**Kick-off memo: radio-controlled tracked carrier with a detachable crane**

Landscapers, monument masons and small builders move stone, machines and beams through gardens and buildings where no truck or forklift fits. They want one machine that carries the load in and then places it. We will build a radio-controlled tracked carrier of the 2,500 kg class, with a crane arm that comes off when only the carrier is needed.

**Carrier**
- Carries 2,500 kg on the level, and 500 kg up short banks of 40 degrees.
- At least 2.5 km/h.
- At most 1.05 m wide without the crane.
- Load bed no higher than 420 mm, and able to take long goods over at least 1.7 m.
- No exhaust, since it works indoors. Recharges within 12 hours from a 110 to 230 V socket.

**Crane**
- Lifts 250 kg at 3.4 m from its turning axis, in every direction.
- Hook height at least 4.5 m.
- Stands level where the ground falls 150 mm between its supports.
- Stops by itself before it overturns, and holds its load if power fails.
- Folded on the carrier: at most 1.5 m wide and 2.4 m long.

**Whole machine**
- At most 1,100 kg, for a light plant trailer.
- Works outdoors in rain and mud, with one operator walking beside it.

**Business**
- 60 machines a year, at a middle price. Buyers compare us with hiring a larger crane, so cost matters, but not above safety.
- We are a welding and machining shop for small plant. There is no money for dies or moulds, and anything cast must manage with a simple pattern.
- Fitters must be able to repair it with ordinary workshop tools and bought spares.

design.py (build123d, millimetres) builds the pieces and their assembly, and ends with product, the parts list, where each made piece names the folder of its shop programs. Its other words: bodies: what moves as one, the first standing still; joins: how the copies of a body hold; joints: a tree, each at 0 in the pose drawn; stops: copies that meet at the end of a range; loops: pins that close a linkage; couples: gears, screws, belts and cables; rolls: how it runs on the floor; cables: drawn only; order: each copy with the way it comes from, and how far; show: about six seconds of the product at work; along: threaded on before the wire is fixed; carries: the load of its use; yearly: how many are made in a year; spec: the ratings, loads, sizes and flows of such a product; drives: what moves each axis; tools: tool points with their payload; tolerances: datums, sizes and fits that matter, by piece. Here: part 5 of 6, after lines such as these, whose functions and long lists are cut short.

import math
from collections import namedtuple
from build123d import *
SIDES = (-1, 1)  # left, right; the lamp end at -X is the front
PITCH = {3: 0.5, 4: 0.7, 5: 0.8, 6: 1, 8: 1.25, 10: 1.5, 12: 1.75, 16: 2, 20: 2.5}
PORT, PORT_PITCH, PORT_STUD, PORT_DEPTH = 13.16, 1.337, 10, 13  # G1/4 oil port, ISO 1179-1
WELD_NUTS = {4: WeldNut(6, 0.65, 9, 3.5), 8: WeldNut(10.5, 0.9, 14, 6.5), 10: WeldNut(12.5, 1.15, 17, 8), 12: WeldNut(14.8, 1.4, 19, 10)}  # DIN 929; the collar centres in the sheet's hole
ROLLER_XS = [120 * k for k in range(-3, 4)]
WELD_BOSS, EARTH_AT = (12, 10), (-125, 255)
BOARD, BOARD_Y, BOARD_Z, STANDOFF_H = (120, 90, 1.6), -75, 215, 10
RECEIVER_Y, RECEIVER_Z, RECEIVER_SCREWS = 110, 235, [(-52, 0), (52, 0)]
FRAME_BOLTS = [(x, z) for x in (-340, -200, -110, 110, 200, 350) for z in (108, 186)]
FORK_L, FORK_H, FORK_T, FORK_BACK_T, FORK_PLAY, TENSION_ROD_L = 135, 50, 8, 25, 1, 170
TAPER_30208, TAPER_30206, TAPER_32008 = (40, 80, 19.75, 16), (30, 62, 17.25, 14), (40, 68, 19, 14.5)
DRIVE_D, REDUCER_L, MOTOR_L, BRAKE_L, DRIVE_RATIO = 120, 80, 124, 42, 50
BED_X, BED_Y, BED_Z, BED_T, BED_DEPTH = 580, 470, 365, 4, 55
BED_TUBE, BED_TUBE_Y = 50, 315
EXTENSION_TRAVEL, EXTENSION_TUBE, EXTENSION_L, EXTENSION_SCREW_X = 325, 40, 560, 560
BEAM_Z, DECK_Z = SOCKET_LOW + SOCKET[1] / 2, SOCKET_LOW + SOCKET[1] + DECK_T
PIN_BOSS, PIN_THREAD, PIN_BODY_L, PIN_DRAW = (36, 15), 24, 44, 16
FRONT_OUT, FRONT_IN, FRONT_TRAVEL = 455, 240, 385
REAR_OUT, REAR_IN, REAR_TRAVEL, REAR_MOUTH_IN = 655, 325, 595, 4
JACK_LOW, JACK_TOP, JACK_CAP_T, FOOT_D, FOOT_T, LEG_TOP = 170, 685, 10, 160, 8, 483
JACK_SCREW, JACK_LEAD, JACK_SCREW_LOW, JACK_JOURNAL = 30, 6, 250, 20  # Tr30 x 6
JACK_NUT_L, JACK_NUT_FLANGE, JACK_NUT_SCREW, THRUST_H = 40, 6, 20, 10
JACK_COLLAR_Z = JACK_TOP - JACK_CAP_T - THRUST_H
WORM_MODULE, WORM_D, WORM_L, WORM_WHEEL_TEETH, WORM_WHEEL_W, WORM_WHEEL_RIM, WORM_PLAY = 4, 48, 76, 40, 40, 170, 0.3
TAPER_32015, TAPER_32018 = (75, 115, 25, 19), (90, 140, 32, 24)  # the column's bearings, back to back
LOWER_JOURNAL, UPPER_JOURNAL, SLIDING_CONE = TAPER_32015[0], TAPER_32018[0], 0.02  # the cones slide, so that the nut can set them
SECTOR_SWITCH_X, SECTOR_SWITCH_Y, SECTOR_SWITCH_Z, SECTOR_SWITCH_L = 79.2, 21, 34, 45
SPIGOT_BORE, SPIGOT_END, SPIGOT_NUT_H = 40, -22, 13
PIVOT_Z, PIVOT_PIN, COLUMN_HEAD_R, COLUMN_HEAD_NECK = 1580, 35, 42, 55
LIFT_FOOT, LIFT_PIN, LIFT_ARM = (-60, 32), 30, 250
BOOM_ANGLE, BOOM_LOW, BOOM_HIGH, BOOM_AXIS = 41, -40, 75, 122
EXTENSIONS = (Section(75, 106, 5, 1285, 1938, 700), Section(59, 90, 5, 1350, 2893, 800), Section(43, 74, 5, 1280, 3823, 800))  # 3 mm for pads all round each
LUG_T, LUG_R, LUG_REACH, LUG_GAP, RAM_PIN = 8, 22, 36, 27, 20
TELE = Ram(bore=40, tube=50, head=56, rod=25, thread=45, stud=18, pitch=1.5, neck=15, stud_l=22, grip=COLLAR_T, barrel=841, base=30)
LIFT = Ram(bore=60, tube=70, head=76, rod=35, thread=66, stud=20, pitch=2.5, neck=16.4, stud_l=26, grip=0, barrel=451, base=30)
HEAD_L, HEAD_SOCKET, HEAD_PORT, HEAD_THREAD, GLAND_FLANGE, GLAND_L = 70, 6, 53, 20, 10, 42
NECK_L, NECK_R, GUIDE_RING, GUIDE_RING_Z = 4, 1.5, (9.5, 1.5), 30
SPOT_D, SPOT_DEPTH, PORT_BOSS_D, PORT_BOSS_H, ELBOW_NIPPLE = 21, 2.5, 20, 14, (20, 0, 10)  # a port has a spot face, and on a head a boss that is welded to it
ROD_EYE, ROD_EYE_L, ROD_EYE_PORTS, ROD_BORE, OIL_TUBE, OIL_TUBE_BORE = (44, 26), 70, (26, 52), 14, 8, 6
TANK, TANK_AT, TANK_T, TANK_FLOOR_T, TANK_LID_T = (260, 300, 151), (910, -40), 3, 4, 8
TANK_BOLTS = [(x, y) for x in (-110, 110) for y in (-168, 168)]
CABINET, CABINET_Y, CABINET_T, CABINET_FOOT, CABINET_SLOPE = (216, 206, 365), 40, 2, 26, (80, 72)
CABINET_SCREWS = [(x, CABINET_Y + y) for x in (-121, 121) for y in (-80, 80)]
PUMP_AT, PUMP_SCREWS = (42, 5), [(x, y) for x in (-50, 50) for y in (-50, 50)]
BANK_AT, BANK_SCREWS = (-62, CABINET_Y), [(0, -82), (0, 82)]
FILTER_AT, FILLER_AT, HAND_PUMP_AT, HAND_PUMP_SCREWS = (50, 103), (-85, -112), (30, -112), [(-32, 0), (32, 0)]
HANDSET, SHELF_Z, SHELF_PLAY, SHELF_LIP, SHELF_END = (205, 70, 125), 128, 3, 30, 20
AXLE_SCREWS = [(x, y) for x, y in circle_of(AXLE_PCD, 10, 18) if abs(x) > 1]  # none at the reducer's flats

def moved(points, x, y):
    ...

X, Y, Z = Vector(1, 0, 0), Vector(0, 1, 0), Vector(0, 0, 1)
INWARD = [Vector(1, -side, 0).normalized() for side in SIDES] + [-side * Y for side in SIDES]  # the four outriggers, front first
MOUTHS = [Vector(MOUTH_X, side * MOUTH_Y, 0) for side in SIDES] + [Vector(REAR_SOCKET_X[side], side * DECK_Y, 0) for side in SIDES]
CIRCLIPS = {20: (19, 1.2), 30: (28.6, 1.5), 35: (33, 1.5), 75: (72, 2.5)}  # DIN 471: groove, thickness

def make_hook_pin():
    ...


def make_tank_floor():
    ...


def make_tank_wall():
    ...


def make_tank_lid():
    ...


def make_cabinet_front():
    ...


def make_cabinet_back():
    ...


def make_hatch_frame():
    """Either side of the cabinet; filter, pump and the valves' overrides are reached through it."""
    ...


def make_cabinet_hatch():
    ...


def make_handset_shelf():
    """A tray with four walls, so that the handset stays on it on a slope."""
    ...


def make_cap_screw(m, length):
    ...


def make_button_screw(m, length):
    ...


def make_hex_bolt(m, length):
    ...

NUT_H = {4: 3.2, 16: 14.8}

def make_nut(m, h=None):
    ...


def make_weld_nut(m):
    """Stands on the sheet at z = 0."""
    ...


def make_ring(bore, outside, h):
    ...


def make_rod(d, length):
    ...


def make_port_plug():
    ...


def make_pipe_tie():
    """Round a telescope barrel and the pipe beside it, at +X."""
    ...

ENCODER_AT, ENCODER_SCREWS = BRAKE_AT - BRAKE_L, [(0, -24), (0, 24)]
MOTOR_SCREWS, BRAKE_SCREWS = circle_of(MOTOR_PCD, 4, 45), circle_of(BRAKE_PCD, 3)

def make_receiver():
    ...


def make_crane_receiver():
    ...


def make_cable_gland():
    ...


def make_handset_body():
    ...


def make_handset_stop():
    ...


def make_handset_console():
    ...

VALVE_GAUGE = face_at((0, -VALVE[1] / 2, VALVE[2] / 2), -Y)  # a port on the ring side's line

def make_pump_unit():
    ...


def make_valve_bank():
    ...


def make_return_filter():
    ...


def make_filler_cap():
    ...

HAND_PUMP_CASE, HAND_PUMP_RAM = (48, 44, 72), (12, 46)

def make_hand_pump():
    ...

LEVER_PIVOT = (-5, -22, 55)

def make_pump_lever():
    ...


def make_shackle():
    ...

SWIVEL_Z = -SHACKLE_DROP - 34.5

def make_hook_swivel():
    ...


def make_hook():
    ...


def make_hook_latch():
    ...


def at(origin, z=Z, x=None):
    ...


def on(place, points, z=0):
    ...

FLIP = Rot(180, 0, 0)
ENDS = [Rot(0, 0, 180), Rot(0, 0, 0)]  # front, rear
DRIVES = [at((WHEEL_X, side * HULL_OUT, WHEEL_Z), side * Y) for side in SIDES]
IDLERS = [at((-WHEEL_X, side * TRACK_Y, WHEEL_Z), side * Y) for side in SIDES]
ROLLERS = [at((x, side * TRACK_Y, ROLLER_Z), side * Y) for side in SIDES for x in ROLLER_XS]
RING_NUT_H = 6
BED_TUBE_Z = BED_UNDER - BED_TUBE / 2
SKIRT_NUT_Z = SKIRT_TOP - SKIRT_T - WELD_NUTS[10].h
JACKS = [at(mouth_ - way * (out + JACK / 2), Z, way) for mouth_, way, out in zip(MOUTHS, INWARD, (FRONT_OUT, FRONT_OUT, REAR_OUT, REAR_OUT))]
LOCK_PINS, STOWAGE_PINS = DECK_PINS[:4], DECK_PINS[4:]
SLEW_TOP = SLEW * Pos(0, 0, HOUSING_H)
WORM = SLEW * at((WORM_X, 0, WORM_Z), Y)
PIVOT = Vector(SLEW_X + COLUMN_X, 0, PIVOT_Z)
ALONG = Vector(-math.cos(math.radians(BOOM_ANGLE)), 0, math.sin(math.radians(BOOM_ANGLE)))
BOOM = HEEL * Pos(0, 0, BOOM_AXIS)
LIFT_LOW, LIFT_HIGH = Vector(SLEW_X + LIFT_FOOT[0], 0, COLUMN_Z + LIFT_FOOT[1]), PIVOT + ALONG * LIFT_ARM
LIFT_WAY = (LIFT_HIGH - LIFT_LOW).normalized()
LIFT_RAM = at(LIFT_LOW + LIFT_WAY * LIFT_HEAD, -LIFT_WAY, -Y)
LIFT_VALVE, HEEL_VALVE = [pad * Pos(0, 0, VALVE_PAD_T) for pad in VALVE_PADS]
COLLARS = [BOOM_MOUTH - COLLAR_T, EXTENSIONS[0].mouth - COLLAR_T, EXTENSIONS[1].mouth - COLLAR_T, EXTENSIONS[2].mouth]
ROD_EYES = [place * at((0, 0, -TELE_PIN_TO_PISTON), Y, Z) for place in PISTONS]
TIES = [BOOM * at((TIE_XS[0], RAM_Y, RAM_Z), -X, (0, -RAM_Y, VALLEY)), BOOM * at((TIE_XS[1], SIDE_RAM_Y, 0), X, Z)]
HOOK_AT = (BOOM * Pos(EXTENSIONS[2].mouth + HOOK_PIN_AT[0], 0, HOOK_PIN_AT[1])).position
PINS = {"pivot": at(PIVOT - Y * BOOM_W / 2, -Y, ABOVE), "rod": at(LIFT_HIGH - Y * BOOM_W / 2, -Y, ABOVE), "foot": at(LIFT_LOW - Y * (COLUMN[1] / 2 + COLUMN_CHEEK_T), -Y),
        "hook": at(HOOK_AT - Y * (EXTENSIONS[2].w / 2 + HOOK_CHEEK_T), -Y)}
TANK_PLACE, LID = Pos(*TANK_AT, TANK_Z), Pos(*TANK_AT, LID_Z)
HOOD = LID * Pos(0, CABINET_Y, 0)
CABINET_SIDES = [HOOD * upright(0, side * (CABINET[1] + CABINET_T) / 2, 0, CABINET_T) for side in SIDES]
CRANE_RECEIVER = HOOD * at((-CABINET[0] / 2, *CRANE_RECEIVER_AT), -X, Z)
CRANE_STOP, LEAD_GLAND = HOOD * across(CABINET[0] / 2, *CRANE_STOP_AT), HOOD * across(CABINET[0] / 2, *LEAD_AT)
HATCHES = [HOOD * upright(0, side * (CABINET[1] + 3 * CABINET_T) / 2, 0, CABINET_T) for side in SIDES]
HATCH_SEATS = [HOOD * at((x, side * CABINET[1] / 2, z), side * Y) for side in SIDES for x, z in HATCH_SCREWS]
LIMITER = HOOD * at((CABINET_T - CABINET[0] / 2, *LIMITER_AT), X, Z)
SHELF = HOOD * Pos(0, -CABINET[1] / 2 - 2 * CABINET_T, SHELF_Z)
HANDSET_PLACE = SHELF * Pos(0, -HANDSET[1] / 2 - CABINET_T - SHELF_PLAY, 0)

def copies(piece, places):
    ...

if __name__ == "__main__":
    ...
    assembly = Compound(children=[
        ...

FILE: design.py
        *copies(make_port_plug(), [ROD_EYES[2] * at((x, ROD_EYE[0] / 2, 0), Y) for x in ROD_EYE_PORTS] + [HEEL_VALVE * VALVE_GAUGE.location]),  # Port plug
        *copies(make_pipe_tie(), TIES),  # Pipe tie
        PINS["hook"] * make_hook_pin(),  # Hook pin-1
        Pos(HOOK_AT) * make_shackle(),  # Shackle-1
        Pos(HOOK_AT + Z * SWIVEL_Z) * make_hook_swivel(),  # Hook swivel-1
        Pos(HOOK_AT + Z * SWIVEL_Z) * make_hook(),  # Hook-1
        Pos(HOOK_AT + Z * SWIVEL_Z) * make_hook_latch(),  # Hook latch-1

        TANK_PLACE * make_tank_floor(),  # Tank floor-1
        *copies(make_tank_wall(), [TANK_PLACE * Pos(0, 0, TANK_FLOOR_T) * end for end in ENDS]),  # Tank wall
        LID * Pos(0, 0, -TANK_LID_T) * make_tank_lid(),  # Tank lid-1
        *copies(make_hex_bolt(8, 12), on(TANK_PLACE, TANK_BOLTS, TANK_FLOOR_T)),  # Tank bolt with thread lock
        LID * Pos(*PUMP_AT) * make_pump_unit(),  # Pump unit-1
        LID * Pos(*BANK_AT) * make_valve_bank(),  # Valve bank-1
        *copies(make_cap_screw(8, 20), on(LID, moved(PUMP_SCREWS, *PUMP_AT) + moved(BANK_SCREWS, *BANK_AT), 12)),  # Pump screw
        LID * Pos(*FILTER_AT) * make_return_filter(),  # Return filter-1
        LID * Pos(*FILLER_AT) * make_filler_cap(),  # Filler cap-1
        LID * Pos(*HAND_PUMP_AT) * make_hand_pump(),  # Hand pump-1
        LID * Pos(*HAND_PUMP_AT) * make_pump_lever(),  # Hand pump lever-1
        LID * Pos(*HAND_PUMP_AT) * Pos(0, -10, HAND_PUMP_CASE[2]) * FLIP * make_rod(*HAND_PUMP_RAM),  # Hand pump cylinder-1
        *copies(make_cap_screw(6, 16), on(LID, moved(HAND_PUMP_SCREWS, *HAND_PUMP_AT), 8)),  # Hand pump screw
        HOOD * make_cabinet_front(),  # Cabinet front-1
        HOOD * make_cabinet_back(),  # Cabinet back-1
        *copies(make_hatch_frame(), CABINET_SIDES),  # Hatch frame
        *copies(make_weld_nut(4), [seat * FLIP for seat in HATCH_SEATS]),  # Hatch weld nut
        HATCHES[0] * make_cabinet_hatch(),  # Cabinet side-1
        HATCHES[1] * make_cabinet_hatch(),  # Cabinet hatch-1
        *copies(make_button_screw(4, 8), [seat * Pos(0, 0, 2 * CABINET_T) for seat in HATCH_SEATS]),  # Hatch screw with thread lock
        *copies(make_cap_screw(6, 10), on(LID, CABINET_SCREWS, CABINET_T)),  # Cabinet screw with thread lock
        SHELF * make_handset_shelf(),  # Handset shelf-1
        HANDSET_PLACE * make_handset_body(),  # Handset body-1
        HANDSET_PLACE * make_handset_console(),  # Handset console-1
        HANDSET_PLACE * at((-HANDSET[0] / 2, 0, 38), -X) * make_handset_stop(),  # Handset stop button-1
        CRANE_RECEIVER * make_crane_receiver(),  # Crane receiver-1
        *copies(make_button_screw(4, 12), on(CRANE_RECEIVER, RECEIVER_SCREWS, 4)),  # Crane receiver screw
        *copies(make_nut(4), on(CRANE_RECEIVER, RECEIVER_SCREWS, -CABINET_T - NUT_H[4])),  # Crane receiver nut
        LIMITER * make_receiver(),  # Load limiter-1
        *copies(make_button_screw(4, 12), on(LIMITER * FLIP, RECEIVER_SCREWS, CABINET_T)),  # Limiter screw
        *copies(make_nut(4), on(LIMITER, RECEIVER_SCREWS, 4)),  # Limiter nut
        LEAD_GLAND * make_cable_gland(),  # Lead gland-1
        LEAD_GLAND * Pos(0, 0, -CABINET_T) * FLIP * make_ring(32, 40, 4),  # Lead gland nut-1
    ])


# The product: pieces

RED, GREY, DARK, BLACK = "#d8233f paint", "#5f6a72 paint", "#3b4147 paint", "black paint"
S235, S355, C45, CRMO, BRONZE, ACETAL = "mild steel S235", "structural steel S355", "steel C45", "alloy steel 42CrMo4", "phosphor bronze", "acetal (POM)"


def made(material, finish, *names, **more):
    return {name: {"folder": name.lower().replace(" ", "_"), "material": material, "finish": finish, **more} for name in names}


def standard(size, *names, **more):
    return {name: {"bought": size, **more} for name in names}


def bought(name, sold_as, material, finish, grams, *threads, **more):
    return {name: {"bought": sold_as, "material": material, "finish": finish, "grams": grams, **({"threads": list(threads)} if threads else {}), **more}}


def thread(male, d, pitch, start, end, spot=(0, 0)):
    return {"male": male, "d": d, "pitch": pitch, "from": [*spot, start], "to": [*spot, end]}


def tapped(m, spots, start, end):
    return [thread(False, m, PITCH[m], start, end, spot) for spot in spots]


def taper_bearing(name, number, sizes, grams):
    sold_as = f"tapered roller bearing {number}, bore {sizes[0]}, outside {sizes[1]}, width {sizes[2]}"
    return {**bought(f"{name} cup", sold_as, "bearing steel 100Cr6", "ground steel", grams[0]), **bought(f"{name} cone", sold_as, "bearing steel 100Cr6", "ground steel", grams[1])}


def circlip(name, d, grams):
    groove, t = CIRCLIPS[d]
    return bought(name, f"shaft circlip DIN 471 {d} x {t}, groove {groove} x {t + 0.1:.1f}", "spring steel", "blackened spring steel", grams, flexible=True)


def seals(name, ram):
    return {**bought(f"{name} wiper", f"hydraulic wiper {ram.rod} x {ram.rod + 8} x 5, nbr", "rubber NBR", "black rubber", 2),
            **bought(f"{name} rod seal", f"hydraulic rod seal {ram.rod} x {ram.rod + 8} x 5, polyurethane u-cup, 400 bar", "TPU", "blue", 2),
            **bought(f"{name} piston seal", f"double-acting piston seal {ram.bore} x {ram.bore - 8} x 5, polyurethane, 400 bar", "TPU", "blue", 3),
            **bought(f"{name} guide ring", f"split piston guide ring {ram.bore} x {ram.bore - 3} x 9.5, bronze-filled PTFE", "PTFE", "brown", round(ram.bore / 7), flexible=True),
            **standard(f"ORING {ram.bore - 3.4:.1f}x3", f"{name} gland O-ring")}


REDUCER, MOTOR = "planetary reducer 50:1, 900 Nm peak, hollow hexagon output", "AC traction motor 24 V 1.7 kW from 3000 to 3500 rpm, 18 Nm peak, with winding sensor"
BRAKE, HOOK = "spring-applied holding brake 24 V 25 W, 16 Nm", "swivel hook with latch and shackle, grade 80, 1.12 t"
ORBITAL, HANDSET_SET = "orbital hydraulic motor 80 cm3, SAE A, 25 mm keyed shaft, with spring brake 60 Nm opened by the motor's own pressure, and cross-line relief valve at 140 bar", "proportional radio handset, three levers, stop button, own battery"
HAND_PUMP, COUPLER = "emergency hand pump 2 cm3, 200 bar", "bayonet power connector, 2 poles 150 A and 4 pilot pins"
PLUNGER = "spring index plunger M24 x 2, pin 16, travel 16, with pull ring, stainless"
SWIVEL = "hydraulic rotary union, four ways G1/8, 250 bar, with slip ring, four ways 24 V 2 A, IP68"
SOCKET_CAP = "sealing cap for the bayonet power connector, with two pilot pins bridged, on a lanyard, with its parking holder"
PANEL_THREAD = lambda d: thread(True, d, 1.5, 0, -16)
PORT_THREAD = thread(True, PORT, PORT_PITCH, 0, -PORT_STUD)

PIECES = {
    **made(S235, RED, "Hull tub", "Bulkhead", "Battery rail", "Side cover"),
    **made(S355, RED, "Hull side", "Pedestal bar", "Pedestal block", "Base plate", "Jack tube", "Jack cap", "Jack leg", "Jack foot"),
    **made(S355, BLACK, "Frame inner plate", "Frame outer plate", "Frame top plate", "Frame web", "Idler hub", "Idler disc", "Fork leg", "Fork back"),
    **made(S235, "zinc steel", "Battery strap", "Roller spacer", "Bearing spacer", "Long bearing spacer", "Distance tube", "Skirt shim"),
    **made("aluminium 5052-H32", "aluminium", "Heat plate", "Board cover"),
    **made("FR4", "green", "Controller board"),
    **made(C45, "blackened steel", "Axle housing", "Roller", "Roller axle", "Idler axle", "Jack drive cap", "Worm cap", "Slew motor plate"),
    **made(CRMO, "blackened steel", "Sprocket shaft", "Slew stop pin"),
    **made("wear steel 450 HB", BLACK, "Sprocket"),
    **made(ACETAL, "black plastic", "Track guide", "Wide rear pad", "Narrow rear pad", "Wide mouth pad", "Narrow mouth pad"),
    **made(S235, GREY, "Bed plate", "Bed tube", "Bed rib", "Bed extension bar", "Bed extension tube"),
    **made(S235, DARK, "Bed skirt"),
    **made(S355, GREY, "Deck top", "Deck frame", "Diagonal socket", "Rear socket", "Stowage socket", "Cross tube", "Spine tube", "Side web", "Middle web", "Front web", "Beam stop",
           "Corner rib", "Unit arm", "Unit tray", "Front beam", "Rear beam"),
    **made(C45, "steel", "Jack screw", threads=[thread(True, JACK_SCREW, JACK_LEAD, 0, JACK_COLLAR_Z - JACK_SCREW_LOW - 22)]),
    **made(BRONZE, "bronze", "Jack nut", threads=[thread(False, JACK_SCREW, JACK_LEAD, -JACK_NUT_L, JACK_NUT_FLANGE)]),
    **made("ductile iron", BLACK, "Slew housing"),
    **made(S355, BLACK, "Slew cover"),
    **made(S235, "steel", "Sector cam"),
    **made("case-hardening steel 16MnCr5", "ground steel", "Worm"),
    **made(S355, RED, "Column spigot", "Column foot", "Column tube", "Column cheek", "Column head", "Boom side", "Boom flange", "Heel plate", "Boom collar", "Pivot boss", "Lift rod boss", "Pin keeper",
           "Lift eye", "Lift cylinder barrel", "Lift cylinder base", "Valve bracket", "Valve pad", "Telescope cylinder barrel", "Telescope cylinder base", "Base eye", "Rod eye", "Cylinder steady", "Steady pin"),
    "Heel lug": {"folder": "cylinder_lug", "material": S355, "finish": RED},
    **made(S355, BLACK, "First extension", "Second extension", "Third extension", "First collar", "Second collar", "Tip plate", "Lifting eye", "Hook cheek", "Cylinder lug"),
    **made(CRMO, "zinc steel", "Pivot pin", "Lift foot pin", "Lift rod pin", "Cylinder pin", "Hook pin"),
    **made(S235, "steel", "Oil tube"),
    **{name: piece for kind, ram in (("Lift", LIFT), ("Telescope", TELE)) for name, piece in {
        **made(S355, RED, f"{kind} cylinder head", threads=[thread(False, ram.thread, 1.5, 0, HEAD_THREAD)]),
        **made("ductile iron", RED, f"{kind} gland", threads=[thread(True, ram.thread, 1.5, 3, HEAD_THREAD - 1)]),
        **made(CRMO, "steel", f"{kind} piston", threads=[thread(True, ram.stud, ram.pitch, -NECK_L, -ram.stud_l)]),
        **made(S355, "chrome", f"{kind} cylinder rod", threads=[thread(False, ram.stud, ram.pitch, 0, -ram.stud_l - 3)]),
        **seals(kind, ram)}.items()},
    **made(S235, BLACK, "Tank floor", "Tank wall", "Tank lid", "Cabinet front", "Cabinet back", "Hatch frame", "Cabinet hatch", "Cabinet side", "Handset shelf"),

    **standard("ISO4762 M3x6", "Board screw"),
    **standard("ISO4762 M4x35", "Fan screw with thread lock"),
    **standard("ISO4762 M5x50", "Brake screw with thread lock"),
    **standard("ISO4762 M6x10", "Earth screw", "Cabinet screw with thread lock"),
    **standard("ISO4762 M6x12", "Charger screw with thread lock"),
    **standard("ISO4762 M6x16", "Heat plate screw", "Switchgear screw", "Pad screw with thread lock", "Hand pump screw"),
    **standard("ISO4762 M6x25", "Motor screw with thread lock"),
    **standard("ISO4762 M6x35", "Guide screw with thread lock"),
    **standard("ISO4762 M6x40", "Valve screw with thread lock"),
    **standard("ISO4762 M8x20", "Strap screw with thread lock", "Pump screw"),
    **standard("ISO4762 M8x25", "Motor plate screw"),
    **standard("ISO4762 M8x35", "Axle housing screw with thread lock"),
    **standard("ISO4762 M10x20", "Jack stop screw with thread lock"),
    **standard("ISO4762 M10x25", "Inner roller screw with thread lock"),
    **standard("ISO4762 M10x35", "Sprocket screw with thread lock"),
    **standard("ISO4762 M12x30", "Slew motor screw"),
    **standard("ISO4762 M16x140", "Slew housing screw"),
    **standard("ISO7380 M4x6", "Board cover screw with thread lock", "Outrigger switch screw with thread lock"),
    **standard("ISO7380 M4x8", "Receiver screw", "Hatch screw with thread lock"),
    **standard("ISO7380 M4x10", "Lamp screw", "Encoder screw", "Union screw with thread lock"),
    **standard("ISO7380 M4x12", "Crane receiver screw", "Limiter screw"),
    **standard("ISO7380 M6x10", "Side cover screw with thread lock", "Boom sensor screw with thread lock"),
    **standard("ISO7380 M8x20", "Worm cap screw"),
    **standard("ISO7380 M10x20", "Outer roller screw with thread lock"),
    **standard("ISO10642 M4x10", "Jack nut screw"),
    **standard("ISO4017 M8x12", "Tank bolt with thread lock"),
    **standard("ISO4017 M10x20", "Frame bolt with thread lock", "Extension clamp screw"),
    **standard("ISO4017 M10x25", "Skirt bolt", "Extension stop screw with thread lock"),
    **standard("ISO4017 M12x25", "Deck bolt"),
    **standard("ISO4017 M20x45", "Base bolt"),
    **standard("ISO4032 M4", "Crane receiver nut", "Limiter nut", "Fan nut"),
    **standard("ISO4032 M16", "Tension nut"),
    **standard("ISO4035 M8x1", "Sector switch lock nut"),
    **standard("ISO7089 M16", "Tension washer"),
    **standard(f"ROD M16x{TENSION_ROD_L}", "Tension rod"),
    **standard("ORING 8x1.5", "Oil tube O-ring"),
    **standard("BEARING 6205", "Wheel bearing outer ring", "Wheel bearing inner ring"),  # sealed on both sides, 2RS
    **{name: piece for nut, m, grams in (("Hull", 10, 11), ("Skirt", 10, 11), ("Bed", 12, 16), ("Strap", 8, 6), ("Hatch", 4, 1.5))
       for name, piece in bought(f"{nut} weld nut", f"hexagon weld nut DIN 929 M{m}, unplated", S235, "steel", grams, *tapped(m, [(0, 0)], -WELD_NUTS[m].collar, WELD_NUTS[m].h)).items()},
    **bought("Weld boss", "round weld nut M6, 12 x 10, unplated", S235, "steel", 7, *tapped(6, [(0, 0)], 0, WELD_BOSS[1])),
    **bought("Earth terminal", "ring terminal M6 with toothed face, for 1.5 mm2", "copper", "tin-plated copper", 0.7),
    **bought("Board standoff", "male-female hexagon standoff M3 x 10 + 5, brass", "brass", "brass", 2, thread(True, 3, 0.5, 0, -5), *tapped(3, [(0, 0)], STANDOFF_H, STANDOFF_H - 7)),
    **bought("Axle nut", "slotted lock nut KM8, M40 x 1.5, with nylon insert", C45, "zinc steel", 85, thread(False, 40, 1.5, 0, 9)),
    **bought("Spigot nut", "slotted lock nut KM15, M75 x 2, with nylon insert", C45, "zinc steel", 300, thread(False, LOWER_JOURNAL, 2, 0, SPIGOT_NUT_H)),
    **bought("Jack stop washer", "large washer M10, 40 x 3, zinc steel", S235, "zinc steel", 27),
    **bought("Jack spring pin", "spring pin ISO 8752 6 x 28, heavy duty", "spring steel", "oiled spring steel", 4),
    **bought("Worm bearing shim", "shim ring 50 x 62 x 1, steel, DIN 988", S235, "steel", 8),  # chosen for 0.05 of end play
    **bought("Collar shim", "shim ring 90 x 110 x 1, steel, DIN 988", S235, "steel", 25),  # chosen from 0.3 to 1.8, by the teeth's bearing pattern
    **bought("Cam shim", "shim ring 75 x 95 x 1, steel, DIN 988", S235, "steel", 21),  # chosen from 0.2 to 2
    **bought("Roller shim", "shim washer 10.5 x 30 x 1, stainless", "stainless steel 304", "stainless steel", 5),  # chosen from 0.2 to 2
    **bought("Pad sleeve", "flanged compression limiter M6, 9 x 6, steel", S235, "zinc steel", 2),
    **bought("Guide sleeve", "flanged compression limiter M6, 9 x 28, steel", S235, "zinc steel", 7),
    **bought("Loom grommet", "rubber grommet for a 56 mm hole, 56 x 46, 5 mm panel", "rubber EPDM", "black rubber", 11, flexible=True),
    **bought("Hose grommet", "rubber grommet for a 32 mm hole, 32 x 25, 6 mm panel", "rubber EPDM", "black rubber", 5, flexible=True),
    **bought("Lock pin boss", "round weld nut M24 x 2, 36 x 15, unplated", S235, "steel", 66, thread(False, PIN_THREAD, 2, 0, PIN_BOSS[1])),
    **bought("Lock pin body", PLUNGER, "stainless steel 303", "stainless steel", 110, thread(True, PIN_THREAD, 2, 1, PIN_BOSS[1])),
    **bought("Lock pin", PLUNGER, "stainless steel 303", "stainless steel", 75),
    **bought("Stowage pin", "drilled clevis pin 16 x 70 with ring, stainless", "stainless steel 304", "stainless steel", 130),
    **bought("Spring cotter", "spring cotter clip DIN 11024, 3 mm wire, for a 16 mm pin", "spring steel", "zinc steel", 7, flexible=True),
    **circlip("Pivot circlip", PIVOT_PIN, 4), **circlip("Lift circlip", LIFT_PIN, 3), **circlip("Pin circlip", RAM_PIN, 1.3), **circlip("Spigot circlip", LOWER_JOURNAL, 25),
    **taper_bearing("Axle bearing", 30208, TAPER_30208, (139, 281)),
    **taper_bearing("Lower slew bearing", 32015, TAPER_32015, (230, 670)),
    **taper_bearing("Upper slew bearing", 32018, TAPER_32018, (440, 1310)),
    **taper_bearing("Worm bearing", 30206, TAPER_30206, (60, 170)),
    **taper_bearing("Worm drive bearing", 32008, TAPER_32008, (50, 220)),
    **bought("Thrust bearing shaft washer", "axial ball bearing 51104, bore 20, outside 35, height 10", "bearing steel 100Cr6", "ground steel", 25),
    **bought("Thrust bearing housing washer", "axial ball bearing 51104, bore 20, outside 35, height 10", "bearing steel 100Cr6", "ground steel", 14),
    **bought("Pivot bush", "wrapped composite bush 35 x 39 x 20", "mild steel strip with sintered bronze and PTFE lining", "tin-plated steel", 35),
    **bought("Lift eye bush", "wrapped composite bush 30 x 34 x 25", "mild steel strip with sintered bronze and PTFE lining", "tin-plated steel", 38),
    **bought("Axle seal", "rotary shaft seal 60 x 80 x 8, type A, nbr", "rubber", "black rubber", 39),
    **bought("Slew seal", "rotary shaft seal 110 x 140 x 12, type A, nbr", "rubber", "black rubber", 150),
    **bought("Slew sealing ring", "metal sealing ring for the outer ring of a 32015, type AV", "steel", "zinc steel", 15),
    **{name: piece for kind in ("Grease", "Boom grease")
       for name, piece in bought(f"{kind} nipple", "cone-head grease nipple, M8 x 1", "zinc steel", "zinc steel", 4, thread(True, 8, 1, 0, -6)).items()},
    **bought("Eye bolt", "lifting eye bolt DIN 580 M10", "steel C15E", "zinc steel", 93, thread(True, 10, PITCH[10], 0, -17)),
    **bought("Cable clip", "self-adhesive cable clip 12 x 10, with acrylic tape, for two 3 mm cables, UV-proof", "PA6", "black plastic", 0.4, flexible=True),
    **bought("Pipe tie", "cable tie 7.6 x 300, UV-proof", "PA6", "black plastic", 4, flexible=True),
    **bought("Port boss", "weld-on hydraulic port G1/4, 20 x 14, unplated", S355, RED, 22, thread(False, PORT, PORT_PITCH, 0, PORT_BOSS_H)),
    **bought("Hose elbow", "adjustable hydraulic elbow G1/4 with lock nut and O-ring, 6 mm pipe, 315 bar", S235, "zinc steel", 55, PORT_THREAD),
    **bought("Banjo fitting", "hydraulic banjo fitting G1/4 with sealing rings, 6 mm pipe, 315 bar", S235, "zinc steel", 60, PORT_THREAD),
    **bought("Port plug", "screw plug G1/4 with captive seal, steel", S235, "zinc steel", 15, PORT_THREAD),

    **bought("Track", "rubber track 180 x 72 x 37, steel cord", "rubber NR", "#232323 rubber", 21000),

    **bought("Reducer case", REDUCER, "cast iron", "grey paint", 4300, *tapped(8, AXLE_SCREWS, 0, -18), *tapped(6, MOTOR_SCREWS, -REDUCER_L, 16 - REDUCER_L)),
    **bought("Reducer output", REDUCER, "steel", "steel", 1800), **bought("Reducer input", REDUCER, "steel", "steel", 100),
    **bought("Motor stator", MOTOR, "aluminium and steel", "aluminium", 6000, *tapped(5, BRAKE_SCREWS, -MOTOR_L, 10 - MOTOR_L)),
    **bought("Motor rotor", MOTOR, "steel", "steel", 2800),
    **bought("Brake body", BRAKE, "steel", "zinc steel", 2000, *tapped(4, ENCODER_SCREWS, -BRAKE_L, 10 - BRAKE_L)), **bought("Brake disc", BRAKE, "aluminium", "dark grey", 150),
    **bought("Motor encoder", "magnetic quadrature encoder 5 V, 64 pulses", "PA6-GF30", "black plastic", 30),
    **bought("Battery", "AGM battery block 6 V 200 Ah", "ABS", "dark grey plastic", 30000),
    **bought("Battery pad", "self-adhesive rubber strip 50 x 3, 600 long", "rubber EPDM", "black rubber", 105),
    **bought("Inverter", "sealed AC motor controller 24 V 1.7 kW, 350 A peak, CAN, with brake and fan outputs", "aluminium", "black plastic", 1700),
    **bought("Main contactor", "DC contactor 24 V coil, 250 A", "PA6-GF30", "black plastic", 450),
    **bought("Main fuse", "fuse holder with 250 A strip fuse", "PA6-GF30", "black plastic", 150),
    **bought("Crane fuse", "fuse holder with 150 A strip fuse", "PA6-GF30", "black plastic", 150),
    **bought("Control fuse", "sealed panel fuse holder with 15 A fuse", "PA6", "black plastic", 25, PANEL_THREAD(24)),
    **bought("Charger fuse", "sealed panel fuse holder with 30 A fuse", "PA6", "black plastic", 25, PANEL_THREAD(24)),
    **bought("Fan", "axial fan 120 x 120 x 25, 24 V 6 W, IP68", "PBT-GF30", "black plastic", 170),
    **bought("Charger", "battery charger 110-230 V in, 24 V 25 A out, sealed", "aluminium", "aluminium", 2400),
    **bought("Radio receiver", "radio receiver 24 V, CAN, with stop relay", "PC-ABS", "grey plastic", 300),
    **bought("Crane receiver", "radio receiver 24 V with aerial, CAN and stop relay", "PC-ABS", "white plastic", 350),
    **bought("Load limiter", "crane controller with load limiter 24 V, CAN, eight valve drivers, six switch inputs, a two-axis tilt sensor inside and a CAN bus for sensors", "aluminium", "black", 450),
    **bought("Sector switch with thread lock", "inductive proximity switch M8 x 1, 24 V, flush, 3 mm range, normally open", "stainless steel 303", "stainless steel", 15,
             thread(True, 8, 1, 0, SECTOR_SWITCH_L)),
    **bought("Outrigger switch", "flat inductive proximity switch 24 V, flush, IP68, teach-in from 1 to 4 mm, normally open or closed", "PBT-GF30", "black plastic", 6),
    **bought("Pressure transducer", "pressure transducer 24 V, 400 bar, CAN, G1/4 stud with captive seal", "stainless steel 303", "stainless steel", 90, PORT_THREAD),
    **bought("Boom sensor", "draw-wire length sensor 2.5 m with 1.4 m wire extension and inclinometer, 24 V, CAN, IP67", "aluminium", "black", 420),
    **bought("Wire anchor", "swivel eye M8 for a draw wire, stainless, with thread lock", "stainless steel 303", "stainless steel", 16, thread(True, 8, PITCH[8], 0, -16)),
    **bought("Hazard lamp", "LED hazard lamp 24 V 3 W, amber, sealed", "PC", "#ff9a1e plastic", 45),
    **bought("Reflector", "self-adhesive amber reflector 48 x 18", "acrylic", "#ff9a1e plastic", 3),
    **bought("Emergency stop button", "emergency stop button 22 mm, 40 mm head, twist release, 2 NC", "PA6", "red plastic", 56, PANEL_THREAD(22)),
    **bought("Stop button nut", "panel nut M22 x 1.5", "PA6", "grey plastic", 4, thread(False, 22, 1.5, 0, RING_NUT_H)),
    **bought("Battery isolator", "battery isolator switch 250 A", "PA6-GF30", "red plastic", 160, PANEL_THREAD(24)),
    **bought("Charging inlet", "sealed charging inlet 230 V, 3 poles, with 10 A fuse", "PA6", "black plastic", 40, PANEL_THREAD(24)),
    **bought("Auxiliary socket", "sealed auxiliary socket 24 V 10 A", "PA6", "black plastic", 40, PANEL_THREAD(24)),
    **bought("Motion alarm", "panel sounder 24 V 1 W", "PA6", "black plastic", 30, PANEL_THREAD(24)),
    **bought("Aerial", "puck aerial 433 MHz", "ABS", "black plastic", 30, PANEL_THREAD(24)),
    **bought("Panel nut", "panel nut M24 x 1.5", "PA6", "black plastic", 4, thread(False, 24, 1.5, 0, RING_NUT_H)),
    **bought("Crane socket", COUPLER, "aluminium", "black", 220, PANEL_THREAD(42)), **bought("Crane plug", COUPLER, "aluminium", "black", 240),
    **bought("Cap holder", SOCKET_CAP, "aluminium", "black", 60, PANEL_THREAD(24)), **bought("Socket cap", SOCKET_CAP, "aluminium", "black", 90),
    **bought("Crane socket nut", "panel nut M42 x 1.5", "aluminium", "black", 15, thread(False, 42, 1.5, 0, RING_NUT_H)),
    **bought("Lead gland", "cable gland M32 x 1.5 for 22 mm cable, nylon, IP68", "PA6", "black plastic", 25, thread(True, 32, 1.5, 0, -9)),
    **bought("Lead gland nut", "gland nut M32 x 1.5", "PA6", "black plastic", 3, thread(False, 32, 1.5, 0, 4)),
    **bought("Handset body", HANDSET_SET, "PC-ABS", "#f08a1c plastic", 600), **bought("Handset console", HANDSET_SET, "PC-ABS", "black plastic", 700),
    **bought("Handset stop button", HANDSET_SET, "PA6", "red plastic", 10),
    **bought("Slew motor", ORBITAL, "cast iron", BLACK, 7400), **bought("Slew motor shaft", ORBITAL, "steel", "steel", 400), **bought("Slew motor valve", ORBITAL, "steel", "zinc steel", 650),
    **bought("Worm wheel", "throated worm wheel, module 4, 40 teeth, for a single-start right-hand worm of 48, spun-cast CuAl10Ni, hexagon bore 76", "aluminium bronze CuAl10Ni", "bronze", 4900),
    **bought("Rotary union body", SWIVEL, "steel", "zinc steel", 750), **bought("Rotary union stem", SWIVEL, "steel", "zinc steel", 850),
    **bought("Holding valve", "double counterbalance valve G1/4, 350 bar, with gauge port", "steel", "zinc steel", 850,
             {"male": False, "d": PORT, "pitch": PORT_PITCH, "from": VALVE_GAUGE.origin, "to": VALVE_GAUGE.origin + Y * PORT_DEPTH}),
    **bought("Pump unit", "hydraulic pump with flange gasket, 24 V 2.2 kW DC motor, start relay and 5 A control fuse, 6 l/min, 200 bar", "steel", BLACK, 11000),
    **bought("Valve bank", "proportional valve bank 24 V, three spools with two coils each, slew spool open to the tank in its middle, relief and dump valve, manual overrides", "steel", "zinc steel", 6500),
    **bought("Return filter", "tank-top return filter M24 x 1.5, 10 micron", "aluminium", BLACK, 400, thread(True, 24, 1.5, 0, -TANK_LID_T)),
    **bought("Filler cap", "filler breather cap M24 x 1.5", "PA6", "black plastic", 50, thread(True, 24, 1.5, 0, -TANK_LID_T)),
    **bought("Hand pump", HAND_PUMP, "cast iron", BLACK, 1300), **bought("Hand pump lever", HAND_PUMP, "steel", "zinc steel", 350),
    **bought("Hand pump cylinder", HAND_PUMP, "steel", "zinc steel", 40),
    **bought("Shackle", HOOK, CRMO, RED, 300), **bought("Hook swivel", HOOK, CRMO, "zinc steel", 100), **bought("Hook", HOOK, CRMO, RED, 750), **bought("Hook latch", HOOK, "spring steel", "zinc steel", 15),
}


# The product: bodies and joins

def kit(*items, k=0):
    """The copies that the k-th of several like units takes; "4 Screw" is four to a unit."""
    names = []
    for item in items:
        count, name = (int(item.split()[0]), item.split(" ", 1)[1]) if item[0].isdigit() else (1, item)
        names += [f"{name}-{k * count + n + 1}" for n in range(count)]
    return names


def each(word, first, *others):
    return [[first, other, word] for other in others]


TRACKS, BED_ENDS = ("left", "right"), ("front", "rear")
OUTRIGGERS = [f"{end} {side}" for end in BED_ENDS for side in TRACKS]
BEAMS = kit("2 Front beam", "2 Rear beam")
HUBS = kit(f"{len(ROLLERS)} Roller", "2 Idler hub")
BOOM_SECTIONS = ("boom", "first extension", "second extension", "third extension")
SECTIONS, SECTION_ENDS = [kit(f"2 {name.capitalize()}") for name in BOOM_SECTIONS[1:]], kit("First collar", "Second collar", "Tip plate")


def telescope_barrel(k):
    return kit("Telescope cylinder head", "Telescope cylinder barrel", "Telescope cylinder base", "Telescope gland", "Telescope wiper", "Telescope rod seal",
               "Telescope gland O-ring", "Port boss", "2 Hose elbow", k=k)


def telescope_rod(k):
    fittings = kit("2 Banjo fitting", k=k) if k < 2 else kit("2 Port plug")
    return kit("Telescope cylinder rod", "Telescope piston", "Telescope piston seal", "Telescope guide ring", "Oil tube O-ring", "Oil tube", "Rod eye", k=k) + fittings


def pads(kind, k):
    """The rear or mouth pads of the k-th slide: under, over, and on either side."""
    return kit(f"2 Wide {kind} pad", f"10 Narrow {kind} pad")[4 * k:4 * k + 4]


def mouth_fittings(k):
    return pads("mouth", k) + kit("4 Pad sleeve", "4 Pad screw with thread lock", "Cylinder pin", "Pin circlip", k=k)


BODIES = {"carrier": []}
for k, side in enumerate(TRACKS):
    BODIES[f"{side} sprocket"] = kit("Reducer output", "2 Axle bearing cone", "Sprocket shaft", "Axle nut", "Sprocket", "8 Sprocket screw with thread lock", k=k)
    BODIES[f"{side} rotor"] = kit("Reducer input", "Motor rotor", "Brake disc", k=k)
    BODIES[f"{side} idler"] = kit("Idler hub", "Idler disc", k=k) + kit("2 Wheel bearing outer ring", k=len(ROLLERS) + k)
    BODIES[f"{BED_ENDS[k]} bed extension"] = kit("Bed extension bar", "2 Bed extension tube", k=k)
    BODIES[f"{BED_ENDS[k]} clamp screw"] = kit("Extension clamp screw", k=k)
BODIES |= {f"roller {k + 1}": kit("Roller", "2 Wheel bearing outer ring", k=k) for k in range(len(ROLLERS))}
BODIES |= {f"lock pin {k + 1}": kit("Lock pin", k=k) for k in range(len(LOCK_PINS))}
BODIES |= {f"{side} stowage pin": kit("Stowage pin", "Spring cotter", k=k) for k, side in enumerate(TRACKS)}
for k, name in enumerate(OUTRIGGERS):
    BODIES[f"{name} beam"] = [BEAMS[k], *kit("Jack tube", "Jack cap", "Thrust bearing housing washer", k=k)]
    BODIES[f"{name} screw"] = kit("Jack screw", "Jack stop washer", "Jack stop screw with thread lock", "Thrust bearing shaft washer", "Jack drive cap", "Jack spring pin", k=k)
    BODIES[f"{name} leg"] = kit("Jack leg", "Jack foot", "Jack nut", "2 Jack nut screw", k=k)
BODIES |= {
    "worm": kit("Worm", "Worm bearing cone", "Worm drive bearing cone", "Slew motor shaft"),
    "column": kit("Column spigot", "Worm wheel", "Sector cam", "Collar shim", "Cam shim", "Spigot circlip", "Lower slew bearing cone", "Upper slew bearing cone", "Slew sealing ring", "Spigot nut",
                  "Rotary union body", "2 Union screw with thread lock",
                  "Column foot", "Column tube", "2 Column cheek", "Column head", "2 Hose grommet", "2 Pivot bush", "Lift foot pin", "Pin keeper", "Lift circlip"),
    "lift barrel": kit("Lift eye", "2 Lift eye bush", "Lift cylinder head", "Lift cylinder barrel", "Lift cylinder base", "Lift gland", "Lift wiper", "Lift rod seal",
                       "Lift gland O-ring", "Valve bracket", "Holding valve", "2 Valve screw with thread lock", "2 Pressure transducer") + kit("Port boss", "2 Hose elbow", k=3),
    "lift rod": kit("Lift cylinder rod", "Lift piston", "Lift piston seal", "Lift guide ring") + kit("Lift eye", "2 Lift eye bush", k=1),
    "boom": kit("2 Boom side", "2 Boom flange", "Heel plate", "Boom collar", "2 Heel lug", "2 Pivot boss", "2 Lift rod boss", "Pivot pin", "Pivot circlip", "Lift rod pin",
                "Valve pad", "4 Boom grease nipple", "Boom sensor", "2 Boom sensor screw with thread lock") + ["Port plug-3"]
            + kit("3 Pin keeper")[1:] + kit("Lift circlip", "Holding valve", "2 Valve screw with thread lock", k=1) + mouth_fittings(0) + telescope_rod(0),
    "first extension": kit("2 First extension", "First collar", "2 Cylinder lug", "Base eye", "Cylinder steady", "Steady pin", "Pipe tie") + kit("2 Boom grease nipple", k=2)
                       + pads("rear", 0) + mouth_fittings(1) + telescope_barrel(0) + telescope_barrel(1),
    "second extension": kit("2 Second extension", "Second collar", "Lifting eye") + kit("2 Cylinder lug", "Pipe tie", k=1) + kit("2 Boom grease nipple", k=3)
                        + pads("rear", 1) + mouth_fittings(2) + telescope_rod(1) + telescope_barrel(2),
    "third extension": kit("2 Third extension", "Tip plate", "2 Hook cheek", "Hook pin", "Wire anchor") + kit("2 Cylinder lug", k=2)
                       + pads("rear", 2) + ["Cylinder pin-4", "Pin circlip-4", "Pin circlip-5"] + telescope_rod(2),
    "shackle": kit("Shackle", "Hook swivel"),
    "hook": kit("Hook", "Hook latch"),
    "pump lever": kit("Hand pump lever"),
}

# Welds are MAG fillets, but for the spigot's bevelled seam, the butt seams of cylinders and boom sections, and the projection-welded nuts.
# Pistons and glands are set with thread lock; whatever screws into the tank's lid is sealed in its thread.
# The deck is welded upside down, from the rear forward: each of the three tubes under the crane gets its seam to the top before the next hides it.
DECK_CORE = kit("2 Diagonal socket", "2 Rear socket", "Cross tube", "Spine tube", "2 Stowage socket", "2 Side web", "Middle web", "2 Front web", "2 Corner rib")
JOINS = [
    *each("weld", "Hull tub-1", *kit("2 Hull side", "2 Bulkhead", "2 Battery rail", "8 Hull weld nut"), *kit("7 Weld boss")[4:]),
    *each("weld", "Bulkhead-1", "Strap weld nut-1"), *each("weld", "Bulkhead-2", "Strap weld nut-2", *kit("4 Weld boss")),
    *[[wall, side, "weld"] for wall in kit("2 Bulkhead") for side in kit("2 Hull side")],
    *each("weld", "Bed plate-1", *kit("2 Bed tube", "4 Bed rib", "6 Bed weld nut")),
    *each("weld", "Deck top-1", *DECK_CORE, *kit("Pedestal bar", "2 Pedestal block", "2 Unit arm")),
    *each("weld", "Deck frame-1", *DECK_CORE),
    *each("weld", "Cross tube-1", *kit("Spine tube", "2 Side web")), *each("weld", "Rear socket-2", *kit("2 Side web")),
    *[join for k in range(2) for join in each("weld", *kit("Stowage socket", "Front web", k=k), "Middle web-1")],
    *[[socket_, boss, "weld"] for socket_, boss in zip(DECK_CORE, kit("4 Lock pin boss"))],
    *[[socket_, stop, "weld"] for socket_, stop in zip(DECK_CORE, kit("4 Beam stop"))],
    *each("weld", "Unit tray-1", *kit("2 Unit arm")),
    *[[tube, clip, "glue"] for tube, clip in zip(DECK_CORE[:2] + [tube for tube in DECK_CORE[2:5] for _ in SIDES], kit("8 Cable clip"))],
    ["Slew housing-1", "Lower slew bearing cup-1", "press"],
    *each("press", "Slew cover-1", "Upper slew bearing cup-1", "Slew seal-1", "Slew stop pin-1"),
    *each("press", "Worm-1", "Worm bearing cone-1", "Worm drive bearing cone-1"),
    *each("weld", "Column foot-1", *kit("Column spigot", "Column tube", "2 Column cheek")),
    *each("weld", "Column tube-1", *kit("Column head", "2 Column cheek")),
    *each("press", "Column head-1", *kit("2 Pivot bush")),
    *each("weld", "Lift cylinder barrel-1", *kit("Lift cylinder head", "Lift cylinder base")),
    *each("weld", "Lift cylinder base-1", "Lift eye-1", "Valve bracket-1"), ["Lift cylinder rod-1", "Lift eye-2", "weld"], ["Lift gland-1", "Lift wiper-1", "press"],
    *[[head_, boss, "weld"] for head_, boss in zip(kit("3 Telescope cylinder head", "Lift cylinder head"), kit("4 Port boss"))],
    *each("weld", "Heel plate-1", *kit("2 Heel lug")),
    ["Second extension-1", "Lifting eye-1", "weld"], *[[*kit("Third extension", "Hook cheek", k=k), "weld"] for k in range(2)],
    ["Column cheek-1", "Pin keeper-1", "weld"], *each("weld", "Boom side-2", "Pin keeper-2", "Pin keeper-3", "Valve pad-1"),
    ["Telescope cylinder barrel-1", "Pipe tie-1", "tie"], ["Telescope cylinder barrel-3", "Pipe tie-2", "tie"],
    ["Telescope cylinder base-1", "Base eye-1", "weld"], ["Telescope cylinder base-2", "Steady pin-1", "weld"],
    *[join for k in range(2) for join in each("weld", *kit("Hatch frame", "4 Hatch weld nut", k=k), "Cabinet front-1", "Cabinet back-1")],
    ["Tank wall-1", "Tank wall-2", "weld"], *each("weld", "Tank floor-1", *kit("2 Tank wall")), *each("weld", "Tank lid-1", *kit("2 Tank wall")),
    ["Cabinet side-1", "Handset shelf-1", "weld"], ["Handset body-1", "Handset shelf-1", "rests"], ["Battery strap-1", "Battery pad-1", "glue"],
]
for k, hub in enumerate(HUBS):
    JOINS += each("press", hub, *kit("2 Wheel bearing outer ring", k=k))
for k in range(2):
    inner, outer, top, housing, back, skirt = kit("Frame inner plate", "Frame outer plate", "Frame top plate", "Axle housing", "Fork back", "Bed skirt", k=k)
    JOINS += [join for plate in (inner, outer) for join in each("weld", plate, top, *kit("2 Frame web", k=k))]
    JOINS += each("press", housing, *kit("2 Axle bearing cup", "Axle seal", k=k)) + each("press", *kit("Sprocket shaft", "2 Axle bearing cone", k=k))
    JOINS += [[*kit("Idler hub", "Idler disc", k=k), "weld"], *each("weld", back, *kit("2 Fork leg", k=k))]
    JOINS += each("weld", skirt, *kit("2 Bed tube"), *kit("2 Skirt weld nut", k=k))
    JOINS += each("weld", *kit("Bed extension bar", "2 Bed extension tube", k=k)) + each("glue", *kit("Side cover", "2 Reflector", k=k))
    JOINS += [*each("press", *kit("Lift eye", "2 Lift eye bush", k=k)), [*kit("Stowage pin", "Spring cotter", k=k), "clamp"]]
    JOINS += each("weld", *kit("Boom side", k=k), *kit("2 Boom flange", "Heel plate", "Boom collar"), *kit("Pivot boss", "Lift rod boss", k=k))
for k, beam_ in enumerate(BEAMS):
    JOINS += [*each("weld", *kit("Jack tube", "Jack cap", k=k), beam_), [*kit("Jack leg", "Jack foot", k=k), "weld"], [*kit("Jack drive cap", "Jack spring pin", k=k), "press"]]
for k, (halves, collar) in enumerate(zip(SECTIONS, SECTION_ENDS)):
    JOINS += [[*halves, "weld"], *each("weld", collar, *halves, *kit("2 Cylinder lug", k=k))]
    JOINS += [join for n, half in enumerate(halves) for join in each("press", half, *pads("rear", k)[n::2])]
    JOINS += each("weld", *kit("Telescope cylinder barrel", "Telescope cylinder head", "Telescope cylinder base", k=k))
    JOINS += [[*kit("Rod eye", "Telescope cylinder rod", k=k), "weld"], [*kit("Telescope gland", "Telescope wiper", k=k), "press"]]
    JOINS += [[*kit("Rod eye", "Oil tube", k=k), "solder"]]  # silver-brazed by torch


# The product: joints

def joint(name, kind, on_, moves, spot, axis, limits=None, **more):
    return {"name": name, "type": kind, "on": on_, "moves": moves, "at": spot, "axis": axis, **({"range": limits} if limits else {}), **more}


def way_of(place):
    return place.z_axis.direction


def lift_stroke(angle):
    """How far the lift rod travels to set the boom at this angle."""
    return (PIVOT + Vector(-LIFT_ARM, 0, 0).rotate(Axis.Y, angle) - LIFT_LOW).length - (LIFT_HIGH - LIFT_LOW).length


SLEW_RANGE, JACK_UP, JACK_DOWN = 166, JACK_LOW - FOOT_T, LEG_TOP - JACK_NUT_L - JACK_SCREW_LOW
DRAWN_IN = {name: -size.stroke for name, size in zip(BOOM_SECTIONS[1:], EXTENSIONS)}
JOINTS, STOPS, COUPLES, DRIVEN = [], [], [], []
for k, side in enumerate(TRACKS):
    drive_, sprocket_, track_ = f"{side} drive", *kit("Sprocket", "Track", k=k)
    JOINTS += [joint(drive_, "hinge", "carrier", f"{side} sprocket", DRIVES[k].position, -Y), joint(f"{side} rotor", "hinge", "carrier", f"{side} rotor", DRIVES[k].position, -Y),
               joint(f"{side} idler", "hinge", "carrier", f"{side} idler", IDLERS[k].position, -Y)]
    COUPLES += [{"follows": f"{side} rotor", "drive": drive_, "ratio": DRIVE_RATIO, "between": kit("Reducer input", "Reducer output", k=k), "unit": True},
                {"follows": f"{side} idler", "drive": drive_, "between": [*kit("Idler disc", k=k), sprocket_], "belt": track_}]
    DRIVEN += [{"joint": drive_, "by": kit("Motor stator", "Motor rotor", k=k), "rated": 255, "peak": 855, "speed": 415, "brake": True}]
    for n in range(k * len(ROLLER_XS), (k + 1) * len(ROLLER_XS)):
        JOINTS += [joint(f"roller {n + 1}", "hinge", "carrier", f"roller {n + 1}", ROLLERS[n].position, -Y)]
        COUPLES += [{"follows": f"roller {n + 1}", "drive": drive_, "between": [HUBS[n], sprocket_], "belt": track_}]
for k, (end, out) in enumerate(zip(BED_ENDS, SIDES)):
    name, clamp = f"{end} bed extension", f"{end} clamp screw"
    stop_tube, clamped_tube = kit("2 Bed extension tube", k=k)
    JOINTS += [joint(clamp, "screw", "carrier", clamp, out * Vector(EXTENSION_SCREW_X, BED_TUBE_Y) + Z * SKIRT_NUT_Z, -Z, [0, 360], pitch=PITCH[10]),  # one turn frees the tube; nothing stops it there
               joint(name, "slide", "carrier", name, Vector(out * BED_X, 0, BED_TUBE_Z), out * X, [0, EXTENSION_TRAVEL], after={clamp: 360}, holds_by=[*BODIES[clamp], clamped_tube])]
    STOPS += [{"joint": name, "at": EXTENSION_TRAVEL, "between": [stop_tube, *kit("Extension stop screw with thread lock", k=k)]}]
JOINTS += [joint(f"lock pin {k + 1}", "slide", "carrier", f"lock pin {k + 1}", place.position, way_of(place), [0, PIN_DRAW], holds_by=kit("Lock pin", "Lock pin body", k=k))
           for k, place in enumerate(LOCK_PINS)]
STOPS += [{"joint": f"lock pin {k + 1}", "at": end, "between": kit("Lock pin", "Lock pin body", k=k)} for k in range(len(LOCK_PINS)) for end in (0, PIN_DRAW)]
JOINTS += [joint(f"{side} stowage pin", "hinge", "carrier", f"{side} stowage pin", place.position, way_of(place), slack=True) for side, place in zip(TRACKS, STOWAGE_PINS)]
for k, name in enumerate(OUTRIGGERS):
    stowed, inside = (FRONT_TRAVEL, FRONT_IN) if k < 2 else (REAR_TRAVEL, REAR_IN)
    JOINTS += [joint(f"{name} beam", "slide", "carrier", f"{name} beam", MOUTHS[k] + Z * BEAM_Z, -INWARD[k], [-stowed, inside], comes_out=True,
                     after={f"lock pin {k + 1}": PIN_DRAW}, holds_by=[*kit("Lock pin", k=k), BEAMS[k]]),
               joint(f"{name} jack", "hinge", f"{name} beam", f"{name} screw", JACKS[k].position + Z * JACK_TOP, -Z, [-JACK_DOWN * 360 / JACK_LEAD, JACK_UP * 360 / JACK_LEAD]),
               joint(f"{name} leg", "slide", f"{name} beam", f"{name} leg", JACKS[k].position + Z * JACK_LOW, Z, [-JACK_DOWN, JACK_UP])]
    COUPLES += [{"follows": f"{name} leg", "drive": f"{name} jack", "ratio": JACK_LEAD / 360, "between": kit("Jack nut", "Jack screw", k=k)}]
    STOPS += [{"joint": f"{name} beam", "at": -stowed, "between": [BEAMS[k], *kit("Beam stop", k=k)]},
              {"joint": f"{name} leg", "at": JACK_UP, "between": kit("Jack foot", "Jack tube", k=k)},
              {"joint": f"{name} leg", "at": -JACK_DOWN, "between": kit("Jack nut", "Jack stop washer", k=k)}]
JOINTS += [
    joint("slew", "hinge", "carrier", "column", SLEW_TOP.position, Z, [-SLEW_RANGE, SLEW_RANGE]),
    joint("worm", "hinge", "carrier", "worm", WORM.position, Y),
    joint("lift", "hinge", "column", "boom", PIVOT, Y, [BOOM_LOW - BOOM_ANGLE, BOOM_HIGH - BOOM_ANGLE]),
    joint("lift barrel", "hinge", "column", "lift barrel", LIFT_LOW, Y, [-5, 7]),
    joint("lift rod", "slide", "lift barrel", "lift rod", LIFT_RAM.position, LIFT_WAY, [lift_stroke(BOOM_LOW), lift_stroke(BOOM_HIGH)]),
    *[joint(inner, "slide", outer, inner, (BOOM * Pos(mouth_, 0, 0)).position, ALONG, [DRAWN_IN[inner], 0]) for outer, inner, mouth_ in zip(BOOM_SECTIONS, BOOM_SECTIONS[1:], COLLARS)],
    joint("shackle", "hinge", "third extension", "shackle", HOOK_AT, Y, [BOOM_ANGLE - BOOM_HIGH, BOOM_ANGLE - BOOM_LOW], holds_by="load"),  # hangs plumb, and could swing further
    joint("pump lever", "hinge", "carrier", "pump lever", (LID * Pos(*HAND_PUMP_AT) * Pos(LEVER_PIVOT)).position, Y, [0, 60], holds_by="hand"),
    joint("hook swivel", "hinge", "shackle", "hook", HOOK_AT + Z * SWIVEL_Z, Z),
]
STOPS += [{"joint": "slew", "at": side * SLEW_RANGE, "between": ["Column foot-1", "Slew stop pin-1"]} for side in SIDES]
STOPS += [{"joint": "first extension", "at": DRAWN_IN["first extension"], "between": ["First extension-1", "Heel plate-1"]}]
COUPLES += [{"follows": "worm", "drive": "slew", "ratio": WORM_WHEEL_TEETH, "between": ["Worm-1", "Worm wheel-1"]}]
DRIVEN += [{"joint": "slew", "by": ["Slew motor-1", "Slew motor shaft-1"], "rated": 2000, "peak": 2500, "speed": 10, "brake": True},  # the spring brake sits in the slew motor
           {"joint": "lift rod", "by": ["Lift cylinder barrel-1", "Lift piston-1"], "rated": 50000, "peak": 56500, "speed": 35, "brake": True},  # holding valves are the cylinders' brakes
           # one spool feeds the three telescope cylinders in parallel, and the one with the least drag goes first
           *[{"joint": name, "by": kit("Telescope cylinder barrel", "Telescope piston", k=k), "rated": 15000, "peak": 25000, "speed": 80, "brake": True} for k, name in enumerate(BOOM_SECTIONS[1:])]]


# The product: order of assembly

def put(names, way=None, travel=60, **more):
    names = [names] if isinstance(names, str) else names
    return {"put": names, **({"from": way, "travel": travel} if way else {}), **more}


def built(name, *steps):
    """A group that is built aside; put it with "@" before its name."""
    return {"group": name, "steps": list(steps)}


def one_by_one(names, ways, travel=60):
    return [put(name, way, travel) for name, way in zip(names, ways)]


BOTH_SIDES, BOTH_ENDS = (-Y, Y), (-X, X)


def hull_steps():
    rear_panel = kit("Emergency stop button", "Battery isolator", "Charging inlet", "Auxiliary socket", "Motion alarm", "Aerial", "Charger fuse", "Control fuse", "Crane socket", "Cap holder", "Socket cap")
    return [
        *[built(f"{end} bulkhead", put(kit("Bulkhead", k=k)), put(kit("Strap weld nut", k=k), -Z)) for k, end in enumerate(BED_ENDS)],
        put("Hull tub-1"), *one_by_one(kit("2 Hull side"), BOTH_SIDES), put([f"@{end} bulkhead" for end in BED_ENDS], Z, 300), put(kit("2 Battery rail"), Z, 300),
        put(kit("4 Hull weld nut", "4 Weld boss"), X), put([*kit("4 Hull weld nut", k=1), "Weld boss-7"], -X), put(kit("2 Weld boss", k=2), Z),
        *[put(kit("2 Loom grommet", k=k), way, 20) for k, way in enumerate(BOTH_ENDS)],
        built("power panel", put("Heat plate-1"), put(kit("2 Inverter", "Main contactor", "Main fuse", "Crane fuse"), X), put(kit("14 Switchgear screw"), X)),
        put("@power panel", path=[X * 60, Z * 300]), put(kit("4 Heat plate screw"), X, 100),
        put(kit("4 Board standoff", "Radio receiver"), -X), put("Controller board-1", -X), put(kit("4 Board screw", "2 Receiver screw"), -X),
        put("Board cover-1", -X), put(kit("2 Board cover screw with thread lock"), -X), put("Charger-1", Z, 300), put(kit("2 Charger screw with thread lock"), Z, 300),
        *[put(kit(item, k=k), way) for k, way in enumerate(BOTH_ENDS) for item in ("2 Hazard lamp", "4 Lamp screw")],
        put(rear_panel, X), put(kit("Stop button nut", "8 Panel nut", "Crane socket nut"), -X), put(["Fan-1", "Earth terminal-1"], -X),
        put(kit("4 Fan screw with thread lock"), X), put(kit("4 Fan nut", "Earth screw"), -X),
    ]


def wheel_steps(k, out):
    """A hub's two bearings, from the hull's side and from outside."""
    return [put(kit("Wheel bearing outer ring", "Wheel bearing inner ring", k=2 * k + n), way) for n, way in enumerate((-out, out))]


def track_steps(k):
    side, out, one = TRACKS[k], BOTH_SIDES[k], lambda *items: kit(*items, k=k)
    rollers = range(k * len(ROLLER_XS), (k + 1) * len(ROLLER_XS))
    inner_cup, outer_cup, inner_cone, outer_cone = one("2 Axle bearing cup", "2 Axle bearing cone")
    nuts, washers = one("4 Tension nut"), one("2 Tension washer")
    return [
        built(f"{side} gearmotor", put(one("Reducer case", "Reducer output", "Reducer input")), put(one("Motor stator", "Motor rotor"), -out), put(one("4 Motor screw with thread lock"), -out, 140),
              put(one("Brake body", "Brake disc"), -out), put(one("3 Brake screw with thread lock"), -out), put(one("Motor encoder"), -out), put(one("2 Encoder screw"), -out)),
        put(f"@{side} gearmotor", path=[-out * 5, Z * 300]),
        built(f"{side} axle", put(one("Axle housing")), put([outer_cup, outer_cone], out), put(one("Axle seal"), out),
              put(one("Sprocket shaft"), out, 130), put([inner_cup, inner_cone], -out, 80), put(one("Axle nut"), -out)),  # a tube backs the outer cone while the housing is still open
        put(f"@{side} axle", out), put(one("8 Axle housing screw with thread lock"), out, 120), put(one("Sprocket"), out), put(one("8 Sprocket screw with thread lock"), out),
        *[built(f"roller {n + 1}", put(HUBS[n]), *wheel_steps(n, out), put(kit("Roller axle", k=n), -out, 170), put(kit("Roller spacer", k=n), out)) for n in rollers],
        built(f"{side} idler", put(one("Idler hub")), put(one("Idler disc"), out), put(one("Distance tube"), out, 100), *wheel_steps(len(ROLLERS) + k, out)),
        built(f"{side} fork", put(one("Fork back")), *one_by_one(one("2 Fork leg"), (-out, out)), put(one("Tension rod"), X), put(nuts[0], -X),
              put(nuts[1], X, 140), put(nuts[2], X, 90), put(washers[0], X, 80)),
        built(f"{side} frame", put(one("Frame inner plate")), put(one("Frame top plate"), out), put(one("2 Frame web"), out), put(one("Frame outer plate"), out),
              put(one("Track guide"), Z), put(one("3 Guide sleeve"), Z), put(one("3 Guide screw with thread lock"), Z), put(f"@{side} fork", -X, 300), put(washers[1], X), put(nuts[3], X),
              put(one("Long bearing spacer"), -X, 80), put(f"@{side} idler", -X, 200), put(one("Bearing spacer"), -X, 150), put(one("Idler axle"), out, 200),  # the frame lies on its inner plate
              put([f"@roller {n + 1}" for n in rollers], -Z), put(one(f"{len(ROLLER_XS)} Roller shim"), -Z),
              put(one(f"{len(ROLLER_XS)} Inner roller screw with thread lock"), -out), put(one(f"{len(ROLLER_XS)} Outer roller screw with thread lock"), out)),
        put(f"@{side} frame", -Z, 300), put(one(f"{len(FRAME_BOLTS)} Frame bolt with thread lock"), -out, 20),
        put(one("Track"), in_place="opened"),  # the track is endless, and is levered on over the slack idler
        put(one("Side cover"), out), put(one("2 Side cover screw with thread lock", "2 Reflector"), out),
    ]
